**Background**

Clinical, water-testing and teaching laboratories heat racks of small sample tubes for minutes or days. Water baths dry out, grow algae and wet the labels. We need a digital dry bath for the bench: a mains heater that holds two loose, standard heating blocks at a set temperature for a set time. It sells at a middle price, 3,000 a year.

**Goals**

- Hold at least 36 tubes of 13 × 75 mm, and take a glass thermometer of up to 7 mm.
- Set temperatures from 37 to 130 °C, held within 0.5 °C. Empty blocks go from 25 to 100 °C in 20 minutes or less.
- Count down up to 72 hours. Temperature and time can be read from 2 m.
- A see-through cover closes over open tubes. It opens with less than 2 N, stays open by itself, and comes off for cleaning without tools, with less than 30 N.
- Hot blocks can be lifted out with the hand at least 65 mm from them.
- Keys work through gloves with less than 4 N.

**Constraints**

- Blocks interchange with the usual 76 × 95 × 51 mm, square-cornered type. They are washed and autoclaved.
- At most 240 mm wide, 325 mm deep and 135 mm high when shut; at most 5 kg with blocks.
- 230 V, 50 Hz, through a C13 cord. It also takes a USB type B cable and a probe with a 3.5 mm plug.
- IEC 61010-1 and 61010-2-010. No single fault may take the blocks above 200 °C, or let the heater come back on while the unit stays switched on.
- The outer case stays below 60 °C with the blocks at 130 °C.
- It is wiped with soap or 70% ethanol. A 20 ml spill on top must not reach live parts.
- We assemble, wire and test in house. Suppliers cover plastics and rubber moulding, casting, forging, extrusion, machining, sheet metal, die cutting, wire forms, printing, coating and circuit boards.

# The design

Two things pull against each other here. The blocks must sit in close contact with something at 130 °C, and the case around them must stay touchable, low and light. I start with the heat and let it set the layout.

**How much heat, and from where**

A 76 × 95 × 51 mm aluminium block with twenty tube bores weighs about 0.63 kg. I estimate two blocks, a holder and a heater at 1.9 kJ/K. From 25 to 100 °C in 20 minutes takes 1.9 kJ/K × 75 K / 1,200 s = 119 W before losses. I choose 220 W: without losses the rise takes 1.9 × 75 / 0.22 = 650 s, or 11 minutes, which leaves room for losses. The current is 220 / 230 = 0.96 A, behind a 1.6 A fuse.

Cartridge heaters would need a floor about 16 mm thick instead of 5. That adds 153 × 96 × 11 mm of aluminium, 0.44 kg, and takes most of what is left of the 5 kg. A flat mica heater, 120 × 60 × 3 mm, lies against a thin floor instead. A 2 mm mica sheet and a 3 mm steel plate press it up, with four M3 screws on wave washers. Heater and mica stand 1 mm past the screw bosses, so the plate bears on the heater and not on the bosses.

**Where the blocks sit**

Side by side, the blocks take 152 × 95 mm. One behind the other they would lengthen a 293 mm case by 57 mm, to 350 mm, and the limit is 325. So they lie side by side.

The power board could go under the well. On standoffs that stand 8 mm above the chassis floor, the board and an 11 mm USB socket take about 21 mm. With the insulation under the heater kept, that makes 118 + 21 = 139 mm, which is too high. It would also sit in the hottest air. It goes behind the well, next to the connectors, and the control board goes in front, behind the panel.

The height then adds up from the bench: 8 mm feet, a 2 mm chassis, 18 mm posts, 4 mm bosses, a 5 mm floor and a 51 mm block. The block's top is at 88 mm, 1 mm above the deck.

The well is an aluminium casting. Milled from solid it would start as a 3 kg billet and end at about half a kilogram. At 3,000 a year a die is the better way, with 1.5° draft and 3 mm walls, and the blocks' seat and the heater's patch milled flat. The bay is 153 × 96 mm at the seat, 0.5 mm clear a side, with fluted corners for square-edged blocks.

**Keeping the heat in**

The well stands on four bought steatite posts, 8 mm across and 18 mm long. With 100 K across them they pass about 4 × 50 mm² × 2.5 W/m K × 100 K / 18 mm = 2.8 W. Steel ones would pass some 55 W, a quarter of the heater. Each post is 81 mm from the middle, where the hot well grows 81 × 22e-6 × 110 = 0.2 mm. Shoulder screws therefore run in radial slots in the chassis, which keep the well centred and let it grow.

A 6 mm jacket of glass-fibre felt surrounds the well, a pad lies in the hatch below, and 16 mm of air separates the jacket from the shell's sides. A silicone sponge ring, 5 mm squeezed to 3.5, closes the gap between rim and deck without touching metal to metal. I leave out a fan: slots in the floor and back, and five louvres in each side, let air past the boards. Plain holes in the sides would take in liquid that runs down them, so each louvre is a hood that opens downwards. It stands 4.5 mm out and passes about 98 mm² of air, 490 mm² a side.

**Case and front**

A moulded deck would lie about 1.5 mm from blocks at 130 °C, so the shell is 1.5 mm steel. It is one blank with four long bends and a short one for the earth tab, open at both ends, powder-coated and earthed. Steel also gives magnets something to hold. The chassis is 2 mm galvanised steel with one bend for its upright back. Both are laser-cut and folded, with clinched nuts and studs in place of threads in thin sheet. A forming tool presses out the shell's louvres before it is folded.

The bezel, panel and rear cap carry the shapes that sheet cannot. They are moulded in flame-retardant PC-ABS with walls of mostly 2.5 to 3.5 mm. Lips go inside the shell, and a 3 mm sponge cord behind each lip is squeezed to 2 mm under the deck's ends.

The panel leans at 43° to the bench. Bought four-digit displays have 14.2 mm digits; at a height of 1/200 of the distance, 2 m needs 10 mm. The timer's display has a colon and room for 99 h 59 min. Ethanol rules out open keys, so one polycarbonate film covers keys, lamps and displays. It has a raised pillow over each plunger, and each plunger is pressed on a bought tact switch.

**A lid that lets go**

A loose cover needs somewhere to lie, and a screwed hinge needs a tool and takes every careless push in its lugs. I hinge a 2 mm polycarbonate tray on a foot that two magnets hold to the deck. The lid weighs about 1 N at 80 mm from the pin, and the finger lip is at 158 mm, so it opens with 0.5 N. It balances at 79° and stops at 100°, where it rests. The foot's tail reaches 28 mm behind the magnets. If they hold 25 N, a push at the open lid's lip lifts the foot at 25 × 28 / 161 = 4.3 N, before anything breaks.

For hot blocks there is a stainless rod with an M5 end and a turned aluminium knob. With the rod's shoulder seated, the knob's hub begins 77 mm above the block.

**When the electronics fail**

A platinum sensor in the well's floor feeds the controller, which switches a triac; the boards' circuits aren't in the model yet. A triac can fail shut, so a 180 °C bimetal cut-out sits in series with the heater, pressed on the well. A self-holding one stays open only as long as voltage stays on it. After a sensor or controller fault a working triac can take that voltage away, and the heater would come back on once the cut-out had cooled. So it is a manual-reset type, which stays open until its button is pressed. The button stands 4 mm below the body and ends 8 mm above the chassis floor. Once the fault is mended, and with the cord still out, a 3 mm rod reaches it through the open hatch. Inlet, sockets, rocker switch, sensor, cut-out, displays, fasteners and magnets are all bought.

**Putting it together**

The chassis comes first, with power board, inlet and switch. The well is built upside down with heater, cut-out, sensor, posts and jacket, then stood on the chassis and screwed from below. All wires are laid and clipped while everything is open. The shell comes down over it; its lower flanges are notched to 177 mm to pass the 174 mm jacket. It is screwed from below and bonded to earth through the open rear. The finished front is plugged in and pushed home, then come rear cap, hatch cover and feet. Blocks and lid go on last. The clamp plate and heater can come out later through the hatch.

**Check against the brief**

- Tubes and thermometer: met; 40 tubes, and a 7.2 mm hole in each block.
- Standard blocks: met, 0.5 mm clear a side.
- 37 to 130 °C within 0.5 °C: to be tested.
- Warm-up: 11 minutes without losses; to be tested.
- Timer: the display has room for 72 hours; the countdown is firmware, still to be written and tested.
- Reading distance: met for an eye at least 70 mm above the display, which sees the leaning 14.2 mm digits 10 mm high. To a level eye they are 14.2 × sin 43° = 9.7 mm, just short; if that view counts, the panel must stand steeper.
- Size: met; 218 wide over the louvres, 293 deep over the rocker, 118 high.
- Mass: met on an estimate of 4.4 kg; to be weighed.
- Cover: it clears an open 13 × 75 tube by 2.5 mm, opens with 0.5 N and stays open, all met. The 25 N pull-off is an estimate to be tested.
- Hand distance: met, 77 mm.
- Keys: about 3 N at the end of the stroke; to be tested.
- Cord: met, by a C14 inlet in the chassis. USB and probe: met, by a type B and a 3.5 mm socket on the power board, whose mouths lie flush with the chassis's back.
- Case below 60 °C: to be tested. The deck's edge round the opening, 1.5 mm from the blocks, is the likeliest place to miss it; a warning label lies on the deck in front of the lid. The label cools nothing: if the edge passes 60 °C, a wider opening and a thicker gasket must keep the deck further from the heat, which also changes the casting's rim.
- Single fault and the IEC standards: to be tested. With manual reset the heater stays off after a trip; the cut-out's 180 °C leaves 20 K for tolerance and overshoot.
- Washing and autoclaving the blocks, and wiping: to be tested.
- Spill: to be tested. Gasket and cords close the deck, and the louvres' hoods lead what runs down a side past their openings. The test must wet the sides, and also the back's slots, with the power board behind them; if those let liquid in, they need hoods too.
- Middle price: not costed.

Some weak spots stay open. Tubes with tall caps, and a glass thermometer in its hole, need the lid open or off. The lifter's thread is 9.25 mm off the block's middle, because a bore row leaves no room there, so a loosely held block hangs about 5° out of plumb and must be steadied into the bay. A hot one must be levelled from the knob, never with a hand on the block; that takes only 6.2 N × 9.25 mm = 0.06 N m. This must be tried with hot blocks before release; if it can't be done safely, the thread must move to the middle in place of two bores in each block, which leaves 36 tubes. The power board's edge is only 4.5 mm from the felt, so its temperature needs measuring too.

design.py (build123d, millimetres) builds the pieces and their assembly, and ends with product, the parts list, where each made piece names the folder of its shop programs. Its other words: bodies: what moves as one, the first standing still; joins: how the copies of a body hold; joints: a tree, each at 0 in the pose drawn; after: joints that move first; holds_by: the pair that keeps a setting, or hand, or load; loose: taken away before the rest moves; stops: copies that meet at the end of a range; followers: pushed along until they touch; springs: their two ends; cables: drawn only; order: each copy with the way it comes from, and how far; show: about six seconds of the product at work; beside: lies by the product; carries: the load of its use; yearly: how many are made in a year; spec: the ratings, loads, sizes and flows of such a product. Part 1 of 2:

FILE: design.py
"""Dual-block digital dry bath, 230 V, 220 W."""
from functools import cache
from math import atan2, cos, degrees, radians, sin, tan

from build123d import *


# Shell: x across, y from the bezel's lower edge to the rear, z from the bench
SHEET, BEND_R = 1.5, 1.5
WIDTH, DEPTH, FLOOR, DECK = 209, 290, 10, 87
SHOULDER_R, BILGE_R = 12, 8
RAKE = 35  # of the front, from upright
SHELL_REAR = 287
LOUVRE = (42, 6, 4.5)  # length, height, and how far it stands out
LOUVRES = [(80, z) for z in range(24, 61, 9)]  # y of the middle, z of the open lower edge
FLANGE_X, NOTCH_X, NOTCH_Y = 72, 88.5, (106, 240)  # lower flanges, notched to pass the jacket
TAB_Y, TAB_W, TAB_TOP, RELIEF = 272, 12, 25, 1.5  # the earth tab, which is reached from the open rear
SHELL_STUD = (FLANGE_X + TAB_W / 2, 19.5)  # x, z
SCREW_X = 81
CASE_SCREWS = [(x, y) for x in (-SCREW_X, SCREW_X) for y in (40, 99, 255)]
M3_CLEAR, M3_CORE, CLINCH_HOLE, STUD_D = 3.4, 2.5, 4.2, 4

# Bezel and rear cap
PROUD, FACE_WALL, WALL, EDGE_R, DRAFT = 0.5, 3.5, 2.5, 1, 0.6
LIP, LIP_WALL, LIP_PLAY = 3, 2, 0.25
SEAL_D, SEAL_GAP, SEAL_PLAY = 3, 2, 0.2  # a sponge cord behind each lip seals the deck's ends against spills
SHELF, SHELF_WALL, SHELF_Z = 8, 1.5, 73  # the cord lies on a shelf, which in the bezel ends under the shoulders
EAR_Y, EAR_H, EAR_WALL = 22, 9, 1.5  # the bezel's ears take screws from below
BEZEL_SCREWS = [(x, EAR_Y) for x in (-SCREW_X, SCREW_X)]
RECESS_W, RECESS_TOP, RECESS_R, RECESS_TAPER = 196, 83, 4, 12
PANEL_Z, PANEL_SLOPE = 32, 43  # the panel's lower edge, and its angle to the bench
LEDGE_WINDOW, LEDGE_WINDOW_Z = (168, 33.5), 51
LEDGE_R = WALL / 2  # where the ledge meets the recess's walls, and on the panel's back to match
BOSS_D, PILOT_D = 6.5, 2.4
CAP_WINDOW, CAP_WINDOW_Z = (116, 58), 44.5
CAP_SCREWS = [(x, z) for x in (-65, 65) for z in (36, 74)]

# Panel: x across, y up the slope, z out of its face
PANEL_PLATE = (195.6, 190.2, 0.6, 60.5)  # width below and above, lower and upper edge; a piece of its own
ARROWS = [(-42.5, 18, 0), (-18.5, 18, 180), (18.5, 18, 0), (42.5, 18, 180)]  # x, y, turn
START = (69.5, 26.5)
KEYS = [(x, y) for x, y, _ in ARROWS] + [START]
DISH_D, DISH_DEPTH = 15.5, 0.6
ARROW_R, ARROW_CORNER, START_D, KEY_H, KEY_PLAY = 7.5, 0.8, 8.5, 4, 0.45
PILLOW_H = 0.5  # embossed in the overlay at each key; it gives twice its height without stretching
KEY_GAP, SOCKET_D = 0.3, 3.4  # a key is pushed on its switch's stem, and stands clear of the pillow
STEM_D, SWITCH_H, SWITCH_BODY, KEY_TRAVEL = 3.5, 7.3, 3.5, 0.25  # 6 x 6 tact switch
LAMPS, LAMP_D, LAMP_HOLE = [(-62.5, 49), (-62.5, 39), (69.5, 34.5)], 3, 3.5
DISPLAYS = [(-30, 44), (30, 44)]
DISPLAY, DIGIT_PITCH = (50.3, 19, 8), 12.7  # four digits of 0.56 inch
OVERLAY, FILM = (189, 58.5), 0.254  # hard-coated film of 0.010 inch, trimmed square after embossing
PCB, BOARD_DEPTH = 1.6, 8.5
CONTROL_BOARD, CONTROL_Y = (156, 50), 32
CONTROL_SCREWS = [(-72, 12), (-30.5, 12), (30.5, 12), (72, 12), (-72, 51), (72, 51)]

# Blocks: heat block 95 x 76 x 51, bores for 13 x 75 tubes
BLOCK, BLOCK_PROUD, CHAMFER = (76, 95, 51), 1, 0.5
BORE_D, BORE_DEPTH, BORE_PITCH, BORE_COUNT = 13.3, 47.5, (19, 18.5), (4, 5)
LIFT_Y, LIFT_D, LIFT_CORE, LIFT_DEPTH, LIFT_DRILL = 9.25, 5, 4.2, 10, 13
LIFT_MOUTH = (5.1, 1.6)  # clears the run-out of the lifter's thread, so that its shoulder seats
PROBE_Y, PROBE_D = -9.25, 7.2  # for glass thermometers to 7
DRILL_POINT = 140
BLOCK_Z = DECK + BLOCK_PROUD - BLOCK[2]

# Well, about the middle of its floor
WELL_Y = 173
OPENING = (155, 98)
BAY, BAY_R, WELL_DRAFT = (153, 96), 1, 1.5  # block bay for two
CORNER_R, CORNER_IN = 1.6, 0.8  # flutes that clear the blocks' square corners
WELL_WALL, WELL_FLOOR = 3, 5
SEAT, SEAT_R, GUTTER = (149, 92), 8, 1
RIM, RIM_R, RIM_H, COLLAR = (172, 115), 8, 3, 1
GASKET, GASKET_R = (156, 99), 2  # its inside, in line with the well's mouth and the deck's opening
GASKET_H, GASKET_GAP, GASKET_W = 5, 3.5, 4
WELL_TOP = DECK - SHEET - GASKET_GAP - BLOCK_Z
HEATER, HEATER_R, HEATER_SUNK, HEATER_PLAY, HEATER_LEAD_X = (120, 60, 3), 5, 0.6, 0.5, 26
LEAD_RELIEF, LEAD_RELIEF_Y = 8, 35  # over the heater's lead sleeves
BACKING_H = 2  # hard mica: with the heater it stands 1 over the bosses, so that the clamp plate bears on it alone
WELL_BOSS_D, WELL_BOSS_H, WELL_TAP, WELL_DRILL = 8, 4, 6.3, 7.2
CLAMP_SCREWS = [(x, y) for x in (-42, 42) for y in (-36, 36)]
POSTS = [(x, y) for x in (-70, 70) for y in (-40, 40)]
SENSOR, SENSOR_THREAD, CUTOUT = (0, -38), 4.5, (0, 40)
CUTOUT_SCREWS = [(x, CUTOUT[1]) for x in (-12.25, 12.25)]
CUTOUT_SPOT, CUTOUT_FLANGE, CUTOUT_T = 16.4, 4.5, 0.8  # its bracket stands 0.5 off the bosses, and presses it on a milled spot
WELL_EARTH = (70, 0)
WELL_BOSSES = CLAMP_SCREWS + POSTS + CUTOUT_SCREWS + [SENSOR, WELL_EARTH]
HEATER_Z = BLOCK_Z - WELL_FLOOR
BOSS_Z, BACKING_Z = HEATER_Z - WELL_BOSS_H, HEATER_Z - HEATER[2] - BACKING_H
CLAMP_T, CLAMP_EAR, WAVE_T = 3, 10, 0.5
CLAMP_Z = BACKING_Z - CLAMP_T
POST_D, POST_THREAD = 8, 5.5
POST_SLOT, SHOULDER = (5.4, 4.2), (4, 3, 4.5)  # radial slots centre the well and let it grow; the screw's shoulder, and its thread's length
JACKET, JACKET_WALL, JACKET_R, JACKET_SEAM, JACKET_DOOR = (162, 105), 6, 6, 0.5, (30, 18)
LINK_X, LINK_DOOR = 63.5, 7  # the boards' cable runs under the well, between hatch and posts
JACKET_H = BLOCK_Z + WELL_TOP - RIM_H - FLOOR
PAD = (118, 72, 10)

# Chassis
CHASSIS_W, CHASSIS_FRONT, BACK_W, BACK_TOP = 186, 12, 142, 81
CHASSIS_T = 2
CHASSIS_Z = FLOOR - CHASSIS_T
HATCH, COVER = (122, 84), (128, 106)  # the heater and its plate pass
COVER_SCREWS = [(x, y) for x in (-40, 40) for y in (-47, 47)]
FEET, FOOT_D = [(x, y) for x in (-62, 62) for y in (36, 260)], 20
SLOT, SLOT_PITCH = (20, 3), 7
FLOOR_SLOTS = [(SLOT_PITCH * i, 80) for i in range(-6, 7)]
BACK_SLOTS = [(26 + SLOT_PITCH * i, 56) for i in range(5)]
CLIPS = [(LINK_X, 104), (0, 104)]
POWER_BOARD, POWER_Y, STANDOFF_H = (136, 48), 260, 10
POWER_SCREWS = [(x, y) for x in (-63, 63) for y in (-16, 16)]
POWER_Z = CHASSIS_Z + STANDOFF_H
INLET, INLET_HOLE = (-38, 54), (27.4, 31.4)  # x, z; IEC C14 with fuse drawer
ROCKER, ROCKER_HOLE, ROCKER_SWING = (-10, 54), (13, 19.4), 24
EARTH_STUDS = [(10, 64), (10, 46), (30, 74)]  # supply earth, then the bonds to shell and well
USB, USB_HOLE = (31, POWER_Z + PCB + 5.5), (13.5, 12.5)  # USB type B
JACK, JACK_HOLE = (49, POWER_Z + PCB + 3), 9  # 3.5 mm probe socket
MAINS_PLUG, HEATER_PLUG, LINK_PLUG = (-48, -17), (-30, -17), (44, -18)  # on the power board
CONTROL_LINK, SENSOR_PLUG = (61, 45), (-58, 14)  # behind the control board

# Inside the rocker switch, about the rocker's pivot, with z out of the back
ROCKER_BODY, ROCKER_POCKET, ROCKER_HEEL = 11, (10.4, 16.6), (7.6, 2)
TRUNNION_D, TRUNNION_L, BARREL_D, BARREL_L, ROCKER_PLAY = 2, 12.4, 4.6, 6, 0.1
PLUNGER_D, PLUNGER_L, NOSE_R, PLUNGER_TRAVEL = 3, 2.5, 1, 0.7
SPRING_D, SPRING_WIRE, SPRING_FREE, SPRING_FITTED, SPRING_RATE = 2.8, 0.4, 8.5, 6, 2.4
BLADE, BLADE_TILT, BLADE_SLOT, CRADLE_Z = (4.8, 16.2, 0.5), 14, 5.2, -7.5
CONTACT_D, CONTACT_H = 2, 0.3
TERMINAL, TERMINAL_PITCH, TERMINAL_END = (4.8, 0.8), 7, -17  # push-on tabs 4.8 x 0.8
CONTACT_Z = CRADLE_Z - TERMINAL_PITCH * tan(radians(BLADE_TILT)) - CONTACT_H / cos(radians(BLADE_TILT))
PLUNGER_Z = PLUNGER_L + (CRADLE_Z * cos(radians(BLADE_TILT)) + BLADE[2] + NOSE_R) / cos(radians(BLADE_TILT + ROCKER_SWING / 2))

# Lid, about the middle of its rim, and its hinge
LID, LID_Y, LID_R, LID_WALL, LID_DRAFT, LID_EDGE = (175, 152, 31), 174, 22, 2, 8, 3
GRIP_W, GRIP_OUT, GRIP_Z = 52, 2.5, 27.5
HINGE_W, HINGE_Y, HINGE_Z, PIN_D, LID_OPEN = 60, 80, 9, 2.5, 100
PIN_SEAT, PIN_BORE = 2.7, 2.8  # the pin is free in lugs and foot, which lets the rim lie flat
PIN_GROOVE, CLIP_T = 1.9, 0.5  # its head and an E-clip keep it in
LUG_W, LUG_BACK, LUG_TOP, LUG_FOOT = 7, 3, 15, 1
KNUCKLE_R, KNUCKLE_GAP, HINGE_PLAY = 3, 18, 0.25
FOOT_BACK, FOOT_H = 12.5, 5  # the lugs' heels land on the foot
TAIL, TAIL_H = SHELL_REAR - LID_Y - HINGE_Y - 0.1, 3  # bears the open lid, and squares the foot against the rear cap's edge
MAGNET, MAGNETS = (8, 12, 3), [(x, 4.5) for x in (-17, 17)]
LABEL_R, LABEL_T, DECK_LABEL_Y, LID_LABEL_Y = 11.5, 0.2, 65.5, 109

# Lifter, from its tip
ROD_D, ROD_L, ROD_THREAD = 5.5, 96, 8
KNOB_D, KNOB_H, KNOB_EDGE, HUB_D, HUB_H, HUB_FILLET = 25, 8, 1, 12.5, 8, 4
KNOB_BORE_D, KNOB_BORE = 5.6, 11
KNOB_Z = ROD_L - KNOB_BORE
SET_SCREW_Z, ROD_FLAT, ROD_FLAT_W = 3, 0.5, 4
LIFTER_TIP, LIFTER_HEADING = (-122.5, 65), 121.5

PANEL = Plane((0, (PANEL_Z - FLOOR) * tan(radians(RAKE)), PANEL_Z), (1, 0, 0), (0, -sin(radians(PANEL_SLOPE)), cos(radians(PANEL_SLOPE))))
FACE = Plane(PANEL.origin, (1, 0, 0), (0, -cos(radians(RAKE)), sin(radians(RAKE))))
SEAM = FACE.offset(-FACE_WALL)
ON_Z = (Align.CENTER, Align.CENTER, Align.MIN)
UNDER_Z = (Align.CENTER, Align.CENTER, Align.MAX)


def across(y):
    """The upright plane at y, facing the front."""
    return Plane.XZ.offset(-y)


def seam_y(z):
    """Where the shell meets the back of the bezel."""
    return (z - FLOOR) * tan(radians(RAKE)) + FACE_WALL / cos(radians(RAKE))


def shell_edge():
    """The shell's raked front as (y, z), square to the sheet along the flanges and the deck."""
    low, bilge, shoulder = seam_y(FLOOR + 1.5 * SHEET), FLOOR + BILGE_R, DECK - SHOULDER_R
    return [(low, FLOOR), (low, FLOOR + SHEET), (seam_y(bilge), bilge), (seam_y(shoulder), shoulder), (seam_y(DECK), DECK - SHEET), (seam_y(DECK), DECK)]


def grown(size, by):
    return size[0] + 2 * by, size[1] + 2 * by


def louvre_places():
    """On both sides of the shell, facing out, upright."""
    return [Plane((side * WIDTH / 2, y, z), (0, side, 0), (side, 0, 0)).location for side in (-1, 1) for y, z in LOUVRES]


def case_section(inset=0):
    with BuildSketch() as section:
        with Locations((0, FLOOR + inset)):
            Rectangle(WIDTH - 2 * inset, DECK - FLOOR - 2 * inset, align=(Align.CENTER, Align.MIN))
        fillet(section.vertices().group_by(Axis.Y)[-1], SHOULDER_R - inset)
        fillet(section.vertices().group_by(Axis.Y)[0], BILGE_R - inset)
    return section.sketch


def louvre(wall=0):
    """A hood on the sheet's outer face z = 0, cut off at y = 0 where it opens; or with a wall the room under it."""
    with BuildPart() as hood:
        with BuildSketch(Plane.XY.offset(-wall)):
            Rectangle(*grown((LOUVRE[0], 2 * LOUVRE[1]), -wall * tan(radians(22.5))))
        extrude(amount=LOUVRE[2], taper=45)
        split(bisect_by=Plane.XZ, keep=Keep.BOTTOM)
    return hood.part


def triangle(radius, corner):
    with BuildSketch() as shape:
        RegularPolygon(radius, 3, rotation=90)
        fillet(shape.vertices(), corner)
    return shape.sketch


def bent_angle(corner, along, up, thick=SHEET, radius=BEND_R):
    """Side view of sheet that runs by 'along' from its outer corner, and stands 'up' there."""
    y, z, t = *corner, thick if along > 0 else -thick
    with BuildSketch() as side:
        Polygon((y, z), (y + along, z), (y + along, z + thick), (y + t, z + thick), (y + t, z + up), (y, z + up), align=None)
        fillet(side.vertices().sort_by_distance((y, z, 0))[0], radius + thick)
        fillet(side.vertices().sort_by_distance((y + t, z + thick, 0))[0], radius)
    return side.sketch


@cache
def make_shell():
    root = TAB_Y - SHEET - BEND_R - RELIEF
    with BuildPart() as shell:
        with BuildSketch(across(SHELL_REAR)):
            add(case_section())
            add(case_section(SHEET), mode=Mode.SUBTRACT)
        extrude(amount=SHELL_REAR)
        with BuildSketch(Plane.YZ):
            Polygon((0, DECK), (0, FLOOR), *shell_edge(), align=None)
        extrude(amount=WIDTH, both=True, mode=Mode.SUBTRACT)
        with Locations(*louvre_places()):
            add(louvre())
            add(louvre(SHEET), mode=Mode.SUBTRACT)
        with BuildSketch(Plane.XY.offset(DECK)), Locations((0, WELL_Y)):
            RectangleRounded(*OPENING, 1)
        extrude(amount=-SHEET, mode=Mode.SUBTRACT)
        with BuildSketch(Plane.XY.offset(FLOOR)):  # the open underside
            Rectangle(2 * FLANGE_X, 2 * DEPTH)
            with Locations((FLANGE_X, root)):
                Rectangle(TAB_W + RELIEF, DEPTH - root, align=Align.MIN)
            with Locations((0, sum(NOTCH_Y) / 2)):
                Rectangle(2 * NOTCH_X, NOTCH_Y[1] - NOTCH_Y[0])
            with Locations(*CASE_SCREWS):
                Circle(CLINCH_HOLE / 2)
            with Locations(*BEZEL_SCREWS):
                Circle(M3_CLEAR / 2)
        extrude(amount=SHEET, mode=Mode.SUBTRACT)
        with BuildSketch(Plane.YZ.offset(FLANGE_X)):
            add(bent_angle((TAB_Y, FLOOR), root - TAB_Y, TAB_TOP - FLOOR))
        extrude(amount=TAB_W)
        with BuildSketch(across(TAB_Y)), Locations(SHELL_STUD):
            Circle(STUD_D / 2)
        extrude(amount=SHEET, mode=Mode.SUBTRACT)
    return shell.part


def chassis_back_holes():
    with BuildSketch() as holes:
        for place, size in (INLET, INLET_HOLE), (ROCKER, ROCKER_HOLE), (USB, USB_HOLE):
            with Locations(place):
                Rectangle(*size)
        for places, d in ([JACK], JACK_HOLE), (EARTH_STUDS, STUD_D), (CAP_SCREWS, CLINCH_HOLE):
            with Locations(*places):
                Circle(d / 2)
        with Locations(*BACK_SLOTS):
            SlotOverall(*SLOT, rotation=90)
    return holes.sketch


def chassis_floor_holes():
    with BuildSketch() as holes:
        with Locations(*CASE_SCREWS, *BEZEL_SCREWS):
            Circle(M3_CLEAR / 2)
        with Locations(*FLOOR_SLOTS):
            SlotOverall(*SLOT, rotation=90)
        with Locations((0, POWER_Y)), Locations(*POWER_SCREWS):
            Circle(CLINCH_HOLE / 2)
        with Locations((0, WELL_Y)):
            RectangleRounded(*HATCH, 3)
            with Locations(*[Location((x, y), degrees(atan2(y, x))) for x, y in POSTS]):
                SlotOverall(*POST_SLOT)
            with Locations(*COVER_SCREWS):
                Circle(CLINCH_HOLE / 2)
    return holes.sketch


@cache
def make_chassis():
    floor_rear = SHELL_REAR - 2 * CHASSIS_T - RELIEF
    with BuildPart() as chassis:
        with BuildSketch(Plane.XY.offset(CHASSIS_Z)), Locations((0, CHASSIS_FRONT)):
            RectangleRounded(CHASSIS_W, floor_rear - CHASSIS_FRONT, 3, align=(Align.CENTER, Align.MIN))
        extrude(amount=CHASSIS_T)
        with BuildSketch(Plane.YZ):
            add(bent_angle((SHELL_REAR, CHASSIS_Z), floor_rear - SHELL_REAR, BACK_TOP - CHASSIS_Z, CHASSIS_T, CHASSIS_T))
        extrude(amount=BACK_W / 2, both=True)
        with BuildSketch(Plane.XY.offset(CHASSIS_Z)):
            add(chassis_floor_holes())
        extrude(amount=CHASSIS_T, mode=Mode.SUBTRACT)
        with BuildSketch(across(SHELL_REAR)):
            add(chassis_back_holes())
        extrude(amount=CHASSIS_T, mode=Mode.SUBTRACT)
    return chassis.part


def make_bottom_cover():
    with BuildPart() as cover:
        with BuildSketch():
            RectangleRounded(*COVER, 4)
            with Locations(*COVER_SCREWS):
                Circle(M3_CLEAR / 2, mode=Mode.SUBTRACT)
        extrude(amount=SHEET)
    return cover.part


@cache
def recess(wall=0):
    """The wedge that is sunk into the bezel's face, down to the ledge under the panel; or its outside with a wall."""
    top = (RECESS_TOP - PANEL_Z) / cos(radians(RAKE)) + wall
    with BuildPart() as wedge:
        with BuildSketch(FACE), Locations((0, top)):
            RectangleRounded(RECESS_W + 2 * wall, top + 20, RECESS_R + wall, align=(Align.CENTER, Align.MAX))
        extrude(amount=16.5 + wall, dir=-FACE.z_dir, taper=RECESS_TAPER)
        split(bisect_by=PANEL.offset(-WALL - wall))
        split(bisect_by=Plane(PANEL.origin - (0, 0, wall)).rotated((1, 0, 0)))
        fillet(wedge.faces().filter_by(PANEL)[0].edges().sort_by(Axis.Z)[1:], LEDGE_R + wall)  # all but the blunt edge at the sill
    return wedge.part


def lip(y, length):
    """The shell's inside, less the play, as a wall that runs from y."""
    with BuildPart() as wall:
        with BuildSketch(across(y)):
            add(case_section(SHEET + LIP_PLAY))
            add(case_section(SHEET + LIP_PLAY + LIP_WALL), mode=Mode.SUBTRACT)
        extrude(amount=-length)
    return wall.part


def shelf(y, length):
    """The wall inside a lip on which the seal lies."""
    way = Vector(0, length, 0).normalized()
    with BuildPart() as wall:
        with BuildSketch(across(y)):
            add(case_section(SHEET + SEAL_GAP))
        extrude(amount=abs(length), dir=way, taper=DRAFT)
        with BuildSketch(across(y + length)):
            add(case_section(SHEET + SEAL_GAP + SHELF_WALL))
        extrude(amount=abs(length), dir=-way, taper=DRAFT, mode=Mode.SUBTRACT)
    return wall.part


def bezel_lip():
    """Goes inside the shell. A pull at the brow turns it about the screws, and so only wedges it under the deck."""
    with BuildPart() as inside:
        add(lip(0, seam_y(DECK) + LIP))
        split(bisect_by=SEAM.offset(-LIP * cos(radians(RAKE))))
        add(shelf(seam_y(SHELF_Z), seam_y(DECK) + SHELF - seam_y(SHELF_Z)).split(Plane((0, seam_y(SHELF_Z), SHELF_Z)).rotated((1, 0, 0))))
        split(bisect_by=SEAM.offset(-SHELF * cos(radians(RAKE))))
        with BuildSketch(across(EAR_Y + BOSS_D / 2)), Locations(*[(x, FLOOR + SHEET) for x, _ in BEZEL_SCREWS]):
            Rectangle(BOSS_D, EAR_H, align=(Align.CENTER, Align.MIN))
        extrude(amount=EAR_Y, taper=-DRAFT)
        split(bisect_by=Plane.XY.offset(FLOOR + SHEET))
        split(bisect_by=SEAM, keep=Keep.BOTTOM)
        add([ear_cores(x) for x, _ in BEZEL_SCREWS], mode=Mode.SUBTRACT)
    return inside.part


def ear_cores(x):
    """The pilot hole, and the window that parts the ear's boss from the face."""
    with BuildPart() as cores:
        with BuildSketch(Plane.XY.offset(FLOOR + SHEET)), Locations((x, EAR_Y)):
            Circle(PILOT_D / 2)
            with Locations((0, -BOSS_D / 2)):
                Rectangle(BOSS_D - 2 * EAR_WALL, EAR_Y, align=(Align.CENTER, Align.MAX))
        extrude(amount=EAR_H + 1, taper=DRAFT)
        split(bisect_by=SEAM, keep=Keep.BOTTOM)
    return cores.part


@cache
def make_bezel():
    with BuildPart() as bezel:
        with BuildSketch(across(seam_y(DECK) + 1)):
            add(case_section(-PROUD))
        extrude(amount=seam_y(DECK) + 2, taper=DRAFT)
        split(bisect_by=FACE, keep=Keep.BOTTOM)
        split(bisect_by=SEAM)
        fillet(bezel.faces().sort_by(Axis(FACE.origin, FACE.z_dir))[-1].edges(), EDGE_R)
        add(bezel_lip())
        add(recess(WALL))
        add(recess(), mode=Mode.SUBTRACT)
        with BuildSketch(Plane.XZ), Locations((0, LEDGE_WINDOW_Z)):
            RectangleRounded(*LEDGE_WINDOW, 3)
        extrude(amount=DECK, dir=(0, 1, 0), taper=-1, mode=Mode.SUBTRACT)
    return bezel.part


@cache
def make_rear_cap():
    with BuildPart() as cap:
        with BuildSketch(across(SHELL_REAR)):
            add(case_section(-PROUD))
        extrude(amount=DEPTH - SHELL_REAR, dir=(0, 1, 0), taper=DRAFT)
        fillet(cap.faces().sort_by(Axis.Y)[-1].edges(), EDGE_R)
        add([lip(SHELL_REAR, -LIP), shelf(SHELL_REAR, -SHELF)])
        with BuildSketch(across(SHELL_REAR)), Locations((0, FLOOR)):  # open where the chassis comes up
            Rectangle(BACK_W + 2 * RELIEF, 2 * BILGE_R)
        extrude(amount=SHELF, taper=-1, mode=Mode.SUBTRACT)
        with BuildSketch(across(SHELL_REAR)):
            with Locations((0, CAP_WINDOW_Z)):
                RectangleRounded(*CAP_WINDOW, 3)
            with Locations(*CAP_SCREWS):
                Circle(M3_CLEAR / 2)
        extrude(amount=SHELL_REAR - DEPTH, mode=Mode.SUBTRACT)
    return cap.part


def panel_outline(below, above, low, high):
    with BuildSketch() as outline:
        Polygon((-below / 2, low), (below / 2, low), (above / 2, high), (-above / 2, high), align=None)
        fillet(outline.vertices(), 2)
    return outline.sketch


def dishes():
    """Room round each key for the overlay to give."""
    with BuildPart() as room:
        with BuildSketch(), Locations(*KEYS):
            Circle(DISH_D / 2)
        extrude(amount=DISH_DEPTH, dir=(0, 0, -1), taper=55)
    return room.part


@cache
def make_panel():
    with BuildPart() as panel:
        with BuildSketch():
            add(panel_outline(*PANEL_PLATE))
        extrude(amount=WALL, dir=(0, 0, -1), taper=RECESS_TAPER)
        fillet(panel.faces().sort_by(Axis.Z)[0].edges(), LEDGE_R)
        split(bisect_by=Plane((0, 0.1, 0)).rotated((1 - PANEL_SLOPE, 0, 0)))  # lies on the recess's sill
        with BuildSketch(Plane.XY.offset(-WALL)), Locations(*CONTROL_SCREWS):
            Circle(BOSS_D / 2)
        extrude(amount=BOARD_DEPTH - WALL, dir=(0, 0, -1), taper=DRAFT)
        with BuildSketch(Plane.XY.offset(-BOARD_DEPTH)), Locations(*CONTROL_SCREWS):
            Circle(PILOT_D / 2)
        extrude(amount=BOARD_DEPTH - 1.5, taper=DRAFT, mode=Mode.SUBTRACT)
        add(dishes(), mode=Mode.SUBTRACT)
        with BuildSketch():
            with Locations(*DISPLAYS):
                RectangleRounded(*grown(DISPLAY, 0.5), 0.8)
            with Locations(*LAMPS):
                Circle(LAMP_HOLE / 2)
            with Locations(START):
                Circle(START_D / 2 + KEY_PLAY)
            with Locations(*[Location((x, y), turn) for x, y, turn in ARROWS]):
                add(triangle(ARROW_R + 2 * KEY_PLAY, ARROW_CORNER + KEY_PLAY))
        extrude(amount=-WALL, mode=Mode.SUBTRACT)
    return panel.part


def make_overlay():
    with BuildPart() as overlay:
        with BuildSketch(), Locations((0, sum(PANEL_PLATE[2:]) / 2)):
            Rectangle(*OVERLAY)
        extrude(amount=FILM)
        with Locations(*KEYS):
            for z, mode in (FILM, Mode.ADD), (0, Mode.SUBTRACT):
                with Locations((0, 0, z)):
                    Cone(DISH_D / 2, DISH_D / 2 - PILLOW_H, PILLOW_H, align=ON_Z, mode=mode)
    return overlay.part


def make_key(outline):
    """A plunger between the overlay and its switch."""
    with BuildPart() as key:
        with BuildSketch(Plane.XY.offset(-KEY_H)):
            add(outline)
        extrude(amount=KEY_H + PILLOW_H - KEY_GAP, taper=1)
        with Locations((0, 0, SWITCH_H - BOARD_DEPTH)):
            Cylinder(SOCKET_D / 2, KEY_H, align=UNDER_Z, mode=Mode.SUBTRACT)
    return key.part


def make_arrow_key():
    return make_key(triangle(ARROW_R, ARROW_CORNER))


def make_start_key():
    return make_key(Face(Wire.make_circle(START_D / 2)))


def make_board(size, middle, screws):
    with BuildPart() as board:
        with BuildSketch():
            with Locations((0, middle)):
                RectangleRounded(*size, 2)
            with Locations(*screws):
                Circle(1.6, mode=Mode.SUBTRACT)
        extrude(amount=PCB)
    return board.part


def make_control_board():
    return make_board(CONTROL_BOARD, CONTROL_Y, CONTROL_SCREWS)


def make_power_board():
    return make_board(POWER_BOARD, 0, POWER_SCREWS)


@cache
def well_room():
    top, flare = WELL_TOP + COLLAR, tan(radians(WELL_DRAFT))
    with BuildPart() as room:
        with BuildSketch(Plane.XY.offset(top)):
            RectangleRounded(*grown(BAY, top * flare), BAY_R + top * flare)
        extrude(amount=top + GUTTER, dir=(0, 0, -1), taper=WELL_DRAFT)
        fillet(room.faces().sort_by(Axis.Z)[0].edges(), 0.8)
        with Locations((0, 0, -GUTTER)), GridLocations(*grown(BAY, -CORNER_IN), 2, 2):
            Cone(CORNER_R - GUTTER * flare, CORNER_R + top * flare, top + GUTTER, align=ON_Z)
    return room.part


@cache
def well_casting(stock=0):
    """As it leaves the die, with stock on the blocks' seat and the bosses."""
    neck = WELL_TOP - RIM_H
    out = WELL_WALL + neck * tan(radians(WELL_DRAFT))
    with BuildPart() as well:
        with BuildSketch(Plane.XY.offset(WELL_TOP)):
            RectangleRounded(*RIM, RIM_R)
        extrude(amount=RIM_H, dir=(0, 0, -1), taper=3)
        with BuildSketch(Plane.XY.offset(neck)):
            RectangleRounded(*grown(BAY, out), BAY_R + out)
        extrude(amount=neck + WELL_FLOOR + HEATER_SUNK, dir=(0, 0, -1), taper=WELL_DRAFT)
        fillet(well.faces().sort_by(Axis.Z)[0].edges(), 2)
        with BuildSketch(Plane.XY.offset(WELL_TOP)):  # the collar that locates the gasket
            RectangleRounded(*grown(RIM, -0.5), RIM_R)
        extrude(amount=COLLAR, taper=5)
        with BuildSketch(Plane.XY.offset(WELL_TOP)):
            RectangleRounded(*grown(GASKET, GASKET_W + 0.5), GASKET_R + GASKET_W)
        extrude(amount=COLLAR, taper=-5, mode=Mode.SUBTRACT)
        add(well_room(), mode=Mode.SUBTRACT)
        with BuildSketch(Plane.XY.offset(-GUTTER)):
            RectangleRounded(*SEAT, SEAT_R)
        extrude(amount=GUTTER + stock, taper=10)
        with BuildSketch(Plane.XY.offset(-WELL_FLOOR - HEATER_SUNK)), Locations(*WELL_BOSSES):
            Circle(WELL_BOSS_D / 2)
        extrude(amount=WELL_BOSS_H - HEATER_SUNK + stock, dir=(0, 0, -1), taper=3)
        floor, rim = (well.faces().filter_by(Plane.XY).filter_by_position(Axis.Z, z - 0.01, z + 0.01)[0] for z in (-WELL_FLOOR - HEATER_SUNK, neck))
        fillet(floor.inner_wires().edges() + rim.inner_wires().edges(), 0.8)
    return well.part


def drilling(d, depth, thread=None, mouth=0):
    """What a drill takes out below z = 0; thread is the diameter and depth of a tap."""
    r = (thread[0] if thread else d) / 2
    tapped = [(r, -thread[1]), (d / 2, -thread[1])] if thread else []
    lead = [(r + mouth, 0), (r, -mouth)] if mouth else [(r, 0)]
    with BuildPart() as hole:
        with BuildSketch(Plane.XZ):
            Polygon((0, 0), *lead, *tapped, (d / 2, -depth), (0, -depth - drill_tip(d)), align=None)
        revolve(axis=Axis.Z)
    return hole.part


def drill_tip(d):
    return d / 2 / tan(radians(DRILL_POINT / 2))


@cache
def make_well():
    with BuildPart() as well:
        add(well_casting())
        with BuildSketch(Plane.XY.offset(-WELL_FLOOR)):
            RectangleRounded(*grown(HEATER, HEATER_PLAY), HEATER_R)
            with Locations((0, LEAD_RELIEF_Y / 2)), GridLocations(2 * HEATER_LEAD_X, 0, 2, 1):
                SlotCenterToCenter(LEAD_RELIEF_Y, LEAD_RELIEF, rotation=90)
            with Locations(CUTOUT):
                Circle(CUTOUT_SPOT / 2)
        extrude(amount=-WELL_BOSS_H, mode=Mode.SUBTRACT)
        with Locations(*[Location((x, y, BOSS_Z - BLOCK_Z), (180, 0, 0)) for x, y in WELL_BOSSES]):
            add(drilling(M3_CORE, WELL_DRILL, (3, WELL_TAP)), mode=Mode.SUBTRACT)
    return well.part


def make_clamp_plate():
    with BuildPart() as plate:
        with BuildSketch() as outline:
            Rectangle(*HEATER[:2])
            with GridLocations(2 * CLAMP_SCREWS[-1][0], 0, 2, 1):
                Rectangle(CLAMP_EAR, 2 * CLAMP_SCREWS[-1][1] + CLAMP_EAR)
            fillet(outline.vertices(), 2)
            with Locations(*CLAMP_SCREWS):
                Circle(M3_CLEAR / 2, mode=Mode.SUBTRACT)
        extrude(amount=CLAMP_T)
    return plate.part


def make_tube(outside, bore, length):
    with BuildPart() as tube:
        Cylinder(outside / 2, length, align=ON_Z)
        Hole(bore / 2)
    return tube.part


def make_jacket():
    """A strip of glass-fibre felt, bent to go round the well, and taped where its ends meet at the rear."""
    with BuildPart() as jacket:
        with BuildSketch():
            RectangleRounded(*grown(JACKET, JACKET_WALL), JACKET_R + JACKET_WALL)
            RectangleRounded(*JACKET, JACKET_R, mode=Mode.SUBTRACT)
            Rectangle(JACKET_SEAM, JACKET[1], align=(Align.CENTER, Align.MIN), mode=Mode.SUBTRACT)
        extrude(amount=JACKET_H)
        for x, width in (0, JACKET_DOOR[0]), (LINK_X, LINK_DOOR):  # doors for the wires
            with Locations((x, 0)):
                Box(width, 2 * JACKET[1], JACKET_DOOR[1], align=ON_Z, mode=Mode.SUBTRACT)
    return jacket.part


def make_pad():
    with BuildPart() as pad:
        with BuildSketch():
            RectangleRounded(*PAD[:2], 3)
        extrude(amount=PAD[2])
    return pad.part


def make_heater_backing():
    """Its forks lie round the clamp plate's bosses."""
    x, y = CLAMP_SCREWS[-1]
    with BuildPart() as backing:
        with BuildSketch() as outline:
            Rectangle(*HEATER[:2])
            with GridLocations(2 * x, 0, 2, 1):
                Rectangle(2 * WELL_BOSS_D, 2 * y + 4)
            with Locations(*CLAMP_SCREWS):
                Rectangle(WELL_BOSS_D + 0.4, WELL_BOSS_D + 0.4, mode=Mode.SUBTRACT)
            fillet(outline.vertices(), 1)
        extrude(amount=BACKING_H)
    return backing.part


@cache
def make_block():
    with BuildPart() as block:
        Box(*BLOCK, align=UNDER_Z)
        chamfer(block.edges().filter_by(Axis.Z, reverse=True), CHAMFER)
        with GridLocations(*BORE_PITCH, *BORE_COUNT):
            add(drilling(BORE_D, BORE_DEPTH, mouth=CHAMFER), mode=Mode.SUBTRACT)
        with Locations((0, PROBE_Y)):
            add(drilling(PROBE_D, BORE_DEPTH, mouth=CHAMFER), mode=Mode.SUBTRACT)
        with Locations((0, LIFT_Y)):
            add(drilling(LIFT_CORE, LIFT_DRILL, (LIFT_D, LIFT_DEPTH)), mode=Mode.SUBTRACT)
            Cylinder(LIFT_MOUTH[0] / 2, LIFT_MOUTH[1], align=UNDER_Z, mode=Mode.SUBTRACT)
    return block.part


@cache
def lid_tray(wall=0):
    """The lid's outside, or with a wall the room under it."""
    with BuildPart() as tray:
        with BuildSketch():
            RectangleRounded(*grown(LID, -wall), LID_R - wall)
        extrude(amount=LID[2] - wall, taper=LID_DRAFT)
        fillet(tray.faces().sort_by(Axis.Z)[-1].edges(), LID_EDGE - wall)
    return tray.part


def lid_lugs(wall=0):
    """Both hollow hinge lugs, or with a wall their cores."""
    lean = (LUG_TOP - LUG_FOOT) * tan(radians(DRAFT))
    front, rear = LID[1] / 2 - LID_WALL - 3, HINGE_Y + LUG_BACK + lean - wall
    with BuildPart() as lugs:
        with BuildSketch(Plane.XY.offset(LUG_FOOT - wall)), Locations((0, rear)), GridLocations(HINGE_W - LUG_W, 0, 2, 1):
            Rectangle(LUG_W - 2 * wall, rear - front, align=(Align.CENTER, Align.MAX))
        extrude(amount=LUG_TOP - LUG_FOOT, taper=DRAFT)
    return lugs.part


@cache
def make_lid():
    with BuildPart() as lid:
        add(lid_tray())
        add(lid_lugs())
        with BuildSketch(Plane.XY.offset(GRIP_Z)), Locations((0, -LID[1] / 2 - GRIP_OUT)):
            RectangleRounded(GRIP_W, 12, 1, align=(Align.CENTER, Align.MIN))
        extrude(amount=LID_WALL)
        add(lid_tray(LID_WALL), mode=Mode.SUBTRACT)
        add(lid_lugs(LID_WALL), mode=Mode.SUBTRACT)
        with Locations(Location((0, HINGE_Y, HINGE_Z), (0, 90, 0))):
            Cylinder(PIN_SEAT / 2, HINGE_W + 2, mode=Mode.SUBTRACT)
    return lid.part


def hinge_foot_cores():
    """The magnets' pockets and the hollows that keep the walls even."""
    with BuildPart() as cores:
        with Locations(*MAGNETS):
            Box(*grown(MAGNET, 0.1), MAGNET[2], align=ON_Z)
        with Locations((0, MAGNETS[0][1])):
            Box(22, MAGNET[1], MAGNET[2], align=ON_Z)
        with Locations((0, FOOT_BACK - 4)), GridLocations(HINGE_W - 9, 0, 2, 1):
            Box(5, 4, MAGNET[2], align=ON_Z)
        with BuildSketch(Plane.XY.offset(MAGNET[2])), Locations(*[(x, 0.25) for x, _ in MAGNETS]):
            Rectangle(MAGNET[0] - 1, 2.5)
        extrude(amount=3, taper=2)
    return cores.part


def hinge_bore(side):
    with BuildPart() as bore:
        with BuildSketch(Plane((side * (KNUCKLE_GAP / 2 - 0.5), 0, HINGE_Z), z_dir=(side, 0, 0))):
            Circle(PIN_BORE / 2)
        extrude(amount=HINGE_W, taper=-DRAFT)
    return bore.part


@cache
def make_hinge_foot():
    """About the deck under the pin."""
    between = HINGE_W - 2 * (LUG_W + HINGE_PLAY)
    knuckle = (between - KNUCKLE_GAP) / 2
    with BuildPart() as foot:
        with BuildSketch(), Locations((0, FOOT_BACK)):
            Rectangle(between, FOOT_BACK + KNUCKLE_R + 0.2, align=(Align.CENTER, Align.MAX))
            Rectangle(HINGE_W, FOOT_BACK - LUG_BACK - 1.2, align=(Align.CENTER, Align.MAX))
        extrude(amount=FOOT_H, taper=1)
        with BuildSketch(), Locations((0, TAIL)):
            Rectangle(HINGE_W, TAIL - FOOT_BACK + 2, align=(Align.CENTER, Align.MAX))
        extrude(amount=TAIL_H, taper=1)
        with BuildSketch(Plane.XY.offset(FOOT_H)), GridLocations(between - knuckle - 0.2, 0, 2, 1):
            Rectangle(knuckle, 2 * KNUCKLE_R + 0.2)
        extrude(amount=HINGE_Z + KNUCKLE_R - FOOT_H, taper=1)
        fillet(foot.edges().filter_by(Axis.X).group_by(Axis.Z)[-1], KNUCKLE_R - 0.3)
        add(hinge_foot_cores(), mode=Mode.SUBTRACT)
        add([hinge_bore(side) for side in (-1, 1)], mode=Mode.SUBTRACT)
    return foot.part


def make_label():
    with BuildPart() as label:
        with BuildSketch():
            add(triangle(LABEL_R, 0.6))
        extrude(amount=LABEL_T)
    return label.part


def make_lifter_rod():
    with BuildPart() as rod:
        Cylinder(LIFT_D / 2, ROD_THREAD, align=ON_Z)
        with Locations((0, 0, ROD_THREAD)):
            Cylinder(ROD_D / 2, ROD_L - ROD_THREAD, align=ON_Z)
        ends = rod.edges().filter_by(GeomType.CIRCLE).sort_by(Axis.Z)
        chamfer([ends[0], ends[-1]], CHAMFER)
        with Locations((ROD_D / 2, 0, KNOB_Z + SET_SCREW_Z)):
            Box(2 * ROD_FLAT, ROD_D, ROD_FLAT_W, mode=Mode.SUBTRACT)
    return rod.part


def make_lifter_knob():
    top = HUB_H + KNOB_H
    with BuildPart() as knob:
        with BuildSketch(Plane.XZ) as half:
            Polygon((0, 0), (HUB_D / 2, 0), (HUB_D / 2, HUB_H), (KNOB_D / 2, HUB_H), (KNOB_D / 2, top), (0, top), align=None)
            fillet(half.vertices().sort_by_distance((HUB_D / 2, HUB_H, 0))[0], HUB_FILLET)
            chamfer(half.vertices().group_by(Axis.X)[-1], KNOB_EDGE)
        revolve(axis=Axis.Z)
        add(drilling(KNOB_BORE_D, KNOB_BORE), rotation=(180, 0, 0), mode=Mode.SUBTRACT)
        with Locations(Location((0, 0, SET_SCREW_Z), (0, 90, 0))):
            Cylinder(1.5, KNOB_D, align=ON_Z, mode=Mode.SUBTRACT)
    return knob.part


# Bought parts
def make_screw(length, pointed=False):
    """Pan head with cross recess, 3 mm."""
    with BuildPart() as screw:
        Cylinder(2.8, 2.4, align=ON_Z)
        fillet(screw.edges().sort_by(Axis.Z)[-1], 1.2)
        Cylinder(1.5, length, align=UNDER_Z)
        chamfer(screw.edges().sort_by(Axis.Z)[0], 1.1 if pointed else 0.35)
        with Locations((0, 0, 2.4)), PolarLocations(0, 2, angular_range=180):
            Box(3, 0.7, 1.3, align=UNDER_Z, mode=Mode.SUBTRACT)
    return screw.part


def make_set_screw():
    with BuildPart() as screw:
        Cylinder(1.5, 4, align=UNDER_Z)
        with BuildSketch():
            RegularPolygon(0.75, 6, major_radius=False)
        extrude(amount=-1.5, mode=Mode.SUBTRACT)
    return screw.part


def make_clinch_nut():
    with BuildPart() as nut:
        Cylinder(3.15, 1.5, align=ON_Z)
        Cylinder(CLINCH_HOLE / 2, 0.9, align=UNDER_Z)
        Hole(1.5)
    return nut.part


def make_pin(d, length):
    with BuildPart() as pin:
        Cylinder(d / 2, length, align=ON_Z)
        chamfer(pin.edges().sort_by(Axis.Z)[-1], 0.3)
    return pin.part


def make_hinge_pin():
    with BuildPart() as pin:
        add(make_pin(PIN_D, HINGE_W + 2))
        Cylinder(2, 1, align=UNDER_Z)
        with Locations((0, 0, HINGE_W + HINGE_PLAY)):
            add(make_tube(2 * PIN_D, PIN_GROOVE, CLIP_T + 0.05), mode=Mode.SUBTRACT)
    return pin.part


def make_e_clip():
    with BuildPart() as clip:
        add(make_tube(4.5, PIN_GROOVE, CLIP_T))
        with Locations((2, 0)):
            Box(4, 1.6, CLIP_T, align=ON_Z, mode=Mode.SUBTRACT)
    return clip.part


def make_shoulder_screw():
    d, length, thread = SHOULDER
    with BuildPart() as screw:
        Cylinder(3.5, 1.8, align=ON_Z)
        Cylinder(d / 2, length, align=UNDER_Z)
        Cylinder(1.5, length + thread, align=UNDER_Z)
        with Locations((0, 0, 1.8)):
            Box(8, 0.8, 0.9, align=UNDER_Z, mode=Mode.SUBTRACT)
    return screw.part


def make_post():
    """Steatite between a stud and a tapped insert, so that no metal leads heat from the well to the chassis."""
    with BuildPart() as post:
        Cylinder(POST_D / 2, BOSS_Z - FLOOR, align=UNDER_Z)
        Cylinder(1.5, POST_THREAD, align=ON_Z)
        with Locations((0, 0, FLOOR - BOSS_Z)):
            Cylinder(1.5, POST_THREAD, align=ON_Z, mode=Mode.SUBTRACT)
    return post.part


def make_gasket():
    """Drawn at its free thickness, into the deck and the well's rim that squeeze it."""
    with BuildPart() as gasket:
        with BuildSketch():
            RectangleRounded(*grown(GASKET, GASKET_W), GASKET_R + GASKET_W)
            RectangleRounded(*GASKET, GASKET_R, mode=Mode.SUBTRACT)
        extrude(amount=GASKET_H / 2, both=True)
    return gasket.part


def make_seal(low, rake=0):
    """Lies under the deck and both shoulders, down to the height low. Drawn unsqueezed, in the plane of its seam."""
    x, r, stretch = WIDTH / 2 - SHOULDER_R, SHOULDER_R - SHEET - SEAL_GAP + SEAL_D / 2, 1 / cos(radians(rake))
    y = (DECK - SHOULDER_R - low) * stretch
    with BuildPart() as seal:
        with BuildLine():
            for side, start in (1, 0), (-1, 90):
                Line((side * (x + r), 0), (side * (x + r), y))
                EllipticalCenterArc((side * x, y), r, r * stretch, start_angle=start, arc_size=90)
            Line((x, y + r * stretch), (-x, y + r * stretch))
        with BuildSketch(Plane.XZ), Locations((x + r, 0)):
            Circle(SEAL_D / 2)
        sweep()
    return seal.part


def make_cable_clip():
    with BuildPart() as clip:
        Box(14, 12, 1, align=ON_Z)
        Box(7, 5, 6.2, align=ON_Z)
        with Locations((0, 0, 1)):
            Box(4.6, 6, 4.2, align=ON_Z, mode=Mode.SUBTRACT)
    return clip.part


def make_nut():
    with BuildPart() as nut:
        with BuildSketch():
            RegularPolygon(3.5, 6, major_radius=False)
            Circle(STUD_D / 2, mode=Mode.SUBTRACT)
        extrude(amount=3.2)
    return nut.part


def make_ring_terminal(outside, bore):
    with BuildPart() as terminal:
        add(make_tube(outside, bore, 0.8))
        with Locations((7.7, 0)):
            Box(10.6, 3.4, 0.8, align=ON_Z)
        with Locations((10.5, 0)):
            Box(5, 3.4, 3, align=ON_Z)
    return terminal.part


def make_foot():
    with BuildPart() as foot:
        Cone(FOOT_D / 2 - 1.6, FOOT_D / 2, CHASSIS_Z, align=UNDER_Z)
    return foot.part


def make_magnet():
    with BuildPart() as magnet:
        Box(*MAGNET, align=ON_Z)
    return magnet.part


def make_heater():
    with BuildPart() as heater:
        Box(*HEATER, align=UNDER_Z)
        fillet(heater.edges().filter_by(Axis.Z), HEATER_R)
        with Locations(*[(x, HEATER[1] / 2, -1.8) for x in (-HEATER_LEAD_X, HEATER_LEAD_X)]):  # lead sleeves
            Cylinder(1.1, 8, rotation=(90, 0, 0))
    return heater.part


def make_cutout():
    """Half-inch disc thermostat. Its face is z = 0. Once tripped it stays open until its button is pressed."""
    with BuildPart() as cutout:
        Cylinder(8, 10, align=UNDER_Z)
        chamfer(cutout.edges().sort_by(Axis.Z)[-1], 0.5)
        with BuildSketch(Plane.XY.offset(-CUTOUT_FLANGE)):
            SlotOverall(32, 8)
            with Locations(*[(x, 0) for x, _ in CUTOUT_SCREWS]):
                Circle(M3_CLEAR / 2, mode=Mode.SUBTRACT)
        extrude(amount=-CUTOUT_T)
        with Locations((-4.5, 5, -10), (4.5, 5, -10)):
            Box(4.8, 7, 0.8, align=UNDER_Z)
        with Locations((0, 0, -10)):  # the reset button
            Cylinder(2, 4, align=UNDER_Z)
    return cutout.part


def make_sensor():
    with BuildPart() as sensor:
        Cylinder(1.5, SENSOR_THREAD, align=UNDER_Z)
        with BuildSketch():
            RegularPolygon(2.75, 6, major_radius=False)
        extrude(amount=5)
    return sensor.part


def snap_in(hole, depth, border):
    """The housing of a part that snaps into the chassis, whose outer face is z = 0."""
    with BuildPart() as housing:
        Box(*grown(hole, border), 2, align=ON_Z)
        Box(*grown(hole, -0.1), depth, align=UNDER_Z)
        with BuildSketch(Plane.YZ):
            Polygon((-hole[1] / 2 - 0.5, -CHASSIS_T), (-hole[1] / 2 + 0.1, -7), (hole[1] / 2 - 0.1, -7), (hole[1] / 2 + 0.5, -CHASSIS_T), align=None)
        extrude(amount=3, both=True)
    return housing.part


def make_inlet():
    """IEC 60320 C14 over a drawer for a 5 x 20 fuse."""
    with BuildPart() as inlet:
        add(snap_in(INLET_HOLE, 20, 1.5))
        with BuildSketch(Plane.XY.offset(2)) as mouth:
            with Locations((0, 5.5)):
                Rectangle(24.5, 16.5)
            chamfer(mouth.vertices().group_by(Axis.Y)[-1], 4.5)
        extrude(amount=-17, mode=Mode.SUBTRACT)
        with Locations((0, -10, 2)):
            Box(24, 9, 1, align=ON_Z)
        for x, y, length in (-7, 3.5, 12), (7, 3.5, 12), (0, 7.5, 15):
            with Locations((x, y, -15)):
                Box(2, 4, length, align=ON_Z)
            with Locations((x, y, -20)):
                Box(0.8, 4.8, 7, align=UNDER_Z)
    return inlet.part


def make_usb_socket():
    """USB type B. Its mouth is z = 0, flush with the chassis's back."""
    with BuildPart() as socket:
        Box(12, 11, 16, align=UNDER_Z)
        with BuildSketch() as mouth:
            Rectangle(8.5, 7.8)
            chamfer(mouth.vertices().group_by(Axis.Y)[-1], 1.6)
        extrude(amount=-10, mode=Mode.SUBTRACT)
        with Locations((0, 0, -1)):
            Box(5.6, 3.2, 10, align=UNDER_Z)
    return socket.part


def make_probe_socket():
    """For a 3.5 mm plug. Its nose ends at z = 0, flush with the chassis's back."""
    with BuildPart() as socket:
        with Locations((0, 0, -3)):
            Box(8, 6, 14, align=UNDER_Z)
        Cylinder(2.75, 4, align=UNDER_Z)
        Cylinder(1.8, 16, align=UNDER_Z, mode=Mode.SUBTRACT)
    return socket.part


def make_switch_terminal(top):
    """A tab whose inner end is a ridge: the blade's cradle, or the fixed contact."""
    half = TERMINAL[1] / 2
    with BuildPart() as terminal:
        with BuildSketch(Plane.YZ):
            Polygon((-half, TERMINAL_END), (half, TERMINAL_END), (half, top - half / 2), (0, top), (-half, top - half / 2), align=None)
        extrude(amount=TERMINAL[0] / 2, both=True)
    return terminal.part


def make_mains_switch():
    """The rocker's heels stop on the ledges beside the blade's slot; the open blade's tail lies on a rib."""
    lean, floor = radians(ROCKER_SWING / 2), 1 - ROCKER_BODY
    ledge = -ROCKER_HEEL[0] * sin(lean) - ROCKER_HEEL[1] * cos(lean)
    with BuildPart() as switch:
        add(snap_in(ROCKER_HOLE, ROCKER_BODY, 1))
        for width, z in (ROCKER_POCKET[0], ledge), (BLADE_SLOT, floor):
            with Locations((0, 0, z)):
                Box(width, ROCKER_POCKET[1], ROCKER_BODY, align=ON_Z, mode=Mode.SUBTRACT)
        with Locations((0, -BLADE[1] / 2, floor)):
            Box(BLADE_SLOT, 2, CRADLE_Z - BLADE[1] / 2 * sin(radians(BLADE_TILT)) - floor, align=ON_Z)
        with Locations((0, 0, floor), (0, TERMINAL_PITCH, floor)):
            Box(*TERMINAL, ROCKER_BODY, align=UNDER_Z, mode=Mode.SUBTRACT)
        Cylinder((TRUNNION_D + ROCKER_PLAY) / 2, ROCKER_HOLE[0], rotation=(0, 90, 0), mode=Mode.SUBTRACT)
    return switch.part


def make_rocker():
    y, z = ROCKER_HEEL
    with BuildPart() as rocker:
        with BuildSketch(Plane.YZ):
            Polygon((-y, -z), (y, -z), (7, 4.2), (0, 3), (-7, 4.2), align=None)
        extrude(amount=5.15, both=True)
        Cylinder(TRUNNION_D / 2, TRUNNION_L, rotation=(0, 90, 0))
        Cylinder(BARREL_D / 2, BARREL_L, align=UNDER_Z)
        with Locations((0, 0, PLUNGER_Z + SPRING_FITTED)):
            Cylinder((PLUNGER_D + ROCKER_PLAY) / 2, ROCKER_BODY, align=UNDER_Z, mode=Mode.SUBTRACT)
    return rocker.part


def make_plunger():
    with BuildPart() as plunger:
        Cylinder(PLUNGER_D / 2, PLUNGER_L, align=UNDER_Z)
        with Locations((0, 0, -PLUNGER_L)):
            Sphere(NOSE_R)
    return plunger.part


def make_contact_blade():
    """A see-saw on the middle terminal, which the plunger tips as it crosses."""
    with BuildPart() as blade:
        Box(*BLADE, align=ON_Z)
        with Locations((0, TERMINAL_PITCH)):
            Cylinder(CONTACT_D / 2, CONTACT_H, align=UNDER_Z)
    return blade.part

def make_key_switch():
    with BuildPart() as switch:
        Box(6, 6, SWITCH_BODY, align=ON_Z)
        with Locations((0, 0, SWITCH_BODY)):
            Hole(STEM_D / 2 + 0.05, 1 + KEY_TRAVEL)
    return switch.part


def make_lamp():
    """A 3 mm LED on its spacer."""
    with BuildPart() as lamp:
        Cylinder(1.9, 4, align=ON_Z)
        Cylinder(LAMP_D / 2, BOARD_DEPTH - 0.2, align=ON_Z)
        fillet(lamp.edges().sort_by(Axis.Z)[-1], 1.2)
    return lamp.part


def segments(colon):
    with BuildSketch() as digits:
        with GridLocations(DIGIT_PITCH, 0, 4, 1):
            with Locations((-1.1, -6.4), (0, 0), (1.1, 6.4)):
                SlotOverall(5.4, 1.4)
            with Locations((-3.95, -3.2), (2.85, -3.2), (-2.85, 3.2), (3.95, 3.2)):
                SlotOverall(5.2, 1.4, rotation=80)
        with Locations(*[(-0.55, -3.2), (0.55, 3.2)] if colon else [(DIGIT_PITCH * (i - 1.5) + 4.4, -6.9) for i in range(4)]):
            Circle(0.8)
    return digits.sketch


def make_display(colon=False):
    with BuildPart() as display:
        Box(*DISPLAY, align=ON_Z)
        Box(*grown(DISPLAY, -0.8), 1, align=ON_Z, mode=Mode.SUBTRACT)
        with BuildSketch():
            add(segments(colon))
        extrude(amount=DISPLAY[2], mode=Mode.SUBTRACT)
    return display.part


def make_display_leds(colon=False):
    with BuildPart() as leds:
        Box(*grown(DISPLAY, -0.8), 1, align=ON_Z)
        with BuildSketch():
            add(segments(colon))
        extrude(amount=DISPLAY[2])
    return leds.part


def on_panel(x, y, z=0, turn=0):
    return PANEL.location * Location((x, y, z), turn)


def on_back(x, z, y=SHELL_REAR):
    """Facing the rear, upright."""
    return Plane((x, y, z), (-1, 0, 0), (0, 1, 0)).location


def in_well(x, y, z):
    return Pos(x, WELL_Y + y, z)


def point(place, *local):
    return [round(v, 3) for v in (place * Pos(*local)).position]


FLIP = Rot(180, 0, 0)
BACK_INSIDE = SHELL_REAR - CHASSIS_T
HINGE = Pos(0, LID_Y + HINGE_Y, DECK)
STUDS = [on_back(*at, BACK_INSIDE) * FLIP * Rot(0, 0, turn) for at, turn in zip(EARTH_STUDS, (270, 180, 180))] + [on_back(*SHELL_STUD, TAB_Y) * Rot(0, 0, 90)]
PIN = HINGE * Pos(-HINGE_W / 2, 0, HINGE_Z) * Rot(0, 90, 0)
ROCKER_OFF = on_back(*ROCKER) * Rot(ROCKER_SWING / -2, 0, 0)
BLADE_OPEN = on_back(*ROCKER) * Pos(0, 0, CRADLE_Z) * Rot(BLADE_TILT, 0, 0)
PLUNGER = ROCKER_OFF * Pos(0, 0, PLUNGER_Z)
SEAL_BACK = SEAL_PLAY + SEAL_D / 2
WELL_BOND = in_well(*WELL_EARTH, BOSS_Z) * FLIP * Rot(0, 0, 270)
LIFTER_TILT = degrees(atan2((KNOB_D - LIFT_D) / 2, KNOB_Z + HUB_H + KNOB_EDGE - CHAMFER))
LIFTER = Pos(*LIFTER_TIP, LIFT_D / 2 - 0.07) * Rot(0, 0, LIFTER_HEADING) * Rot(0, 90 - LIFTER_TILT, 0) * Rot(0, 0, 50)

if __name__ == "__main__":
    m3x6, m3x8, m3x10, tapping = make_screw(6), make_screw(8), make_screw(10), make_screw(8, pointed=True)
    clinch_nut, wave_washer, label, lamp, arrow_key = make_clinch_nut(), make_tube(7, 3.2, WAVE_T), make_label(), make_lamp(), make_arrow_key()
    assembly = Compound(children=[
        Location() * make_shell(),  # Shell-1
        Location() * make_chassis(),  # Chassis-1
        Location() * make_bezel(),  # Bezel-1
        Location() * make_rear_cap(),  # Rear cap-1
        Pos(0, seam_y(SHELF_Z) + LIP + SEAL_BACK / cos(radians(RAKE)), SHELF_Z) * Rot(90 - RAKE, 0, 0) * make_seal(SHELF_Z, RAKE),  # Front seal-1
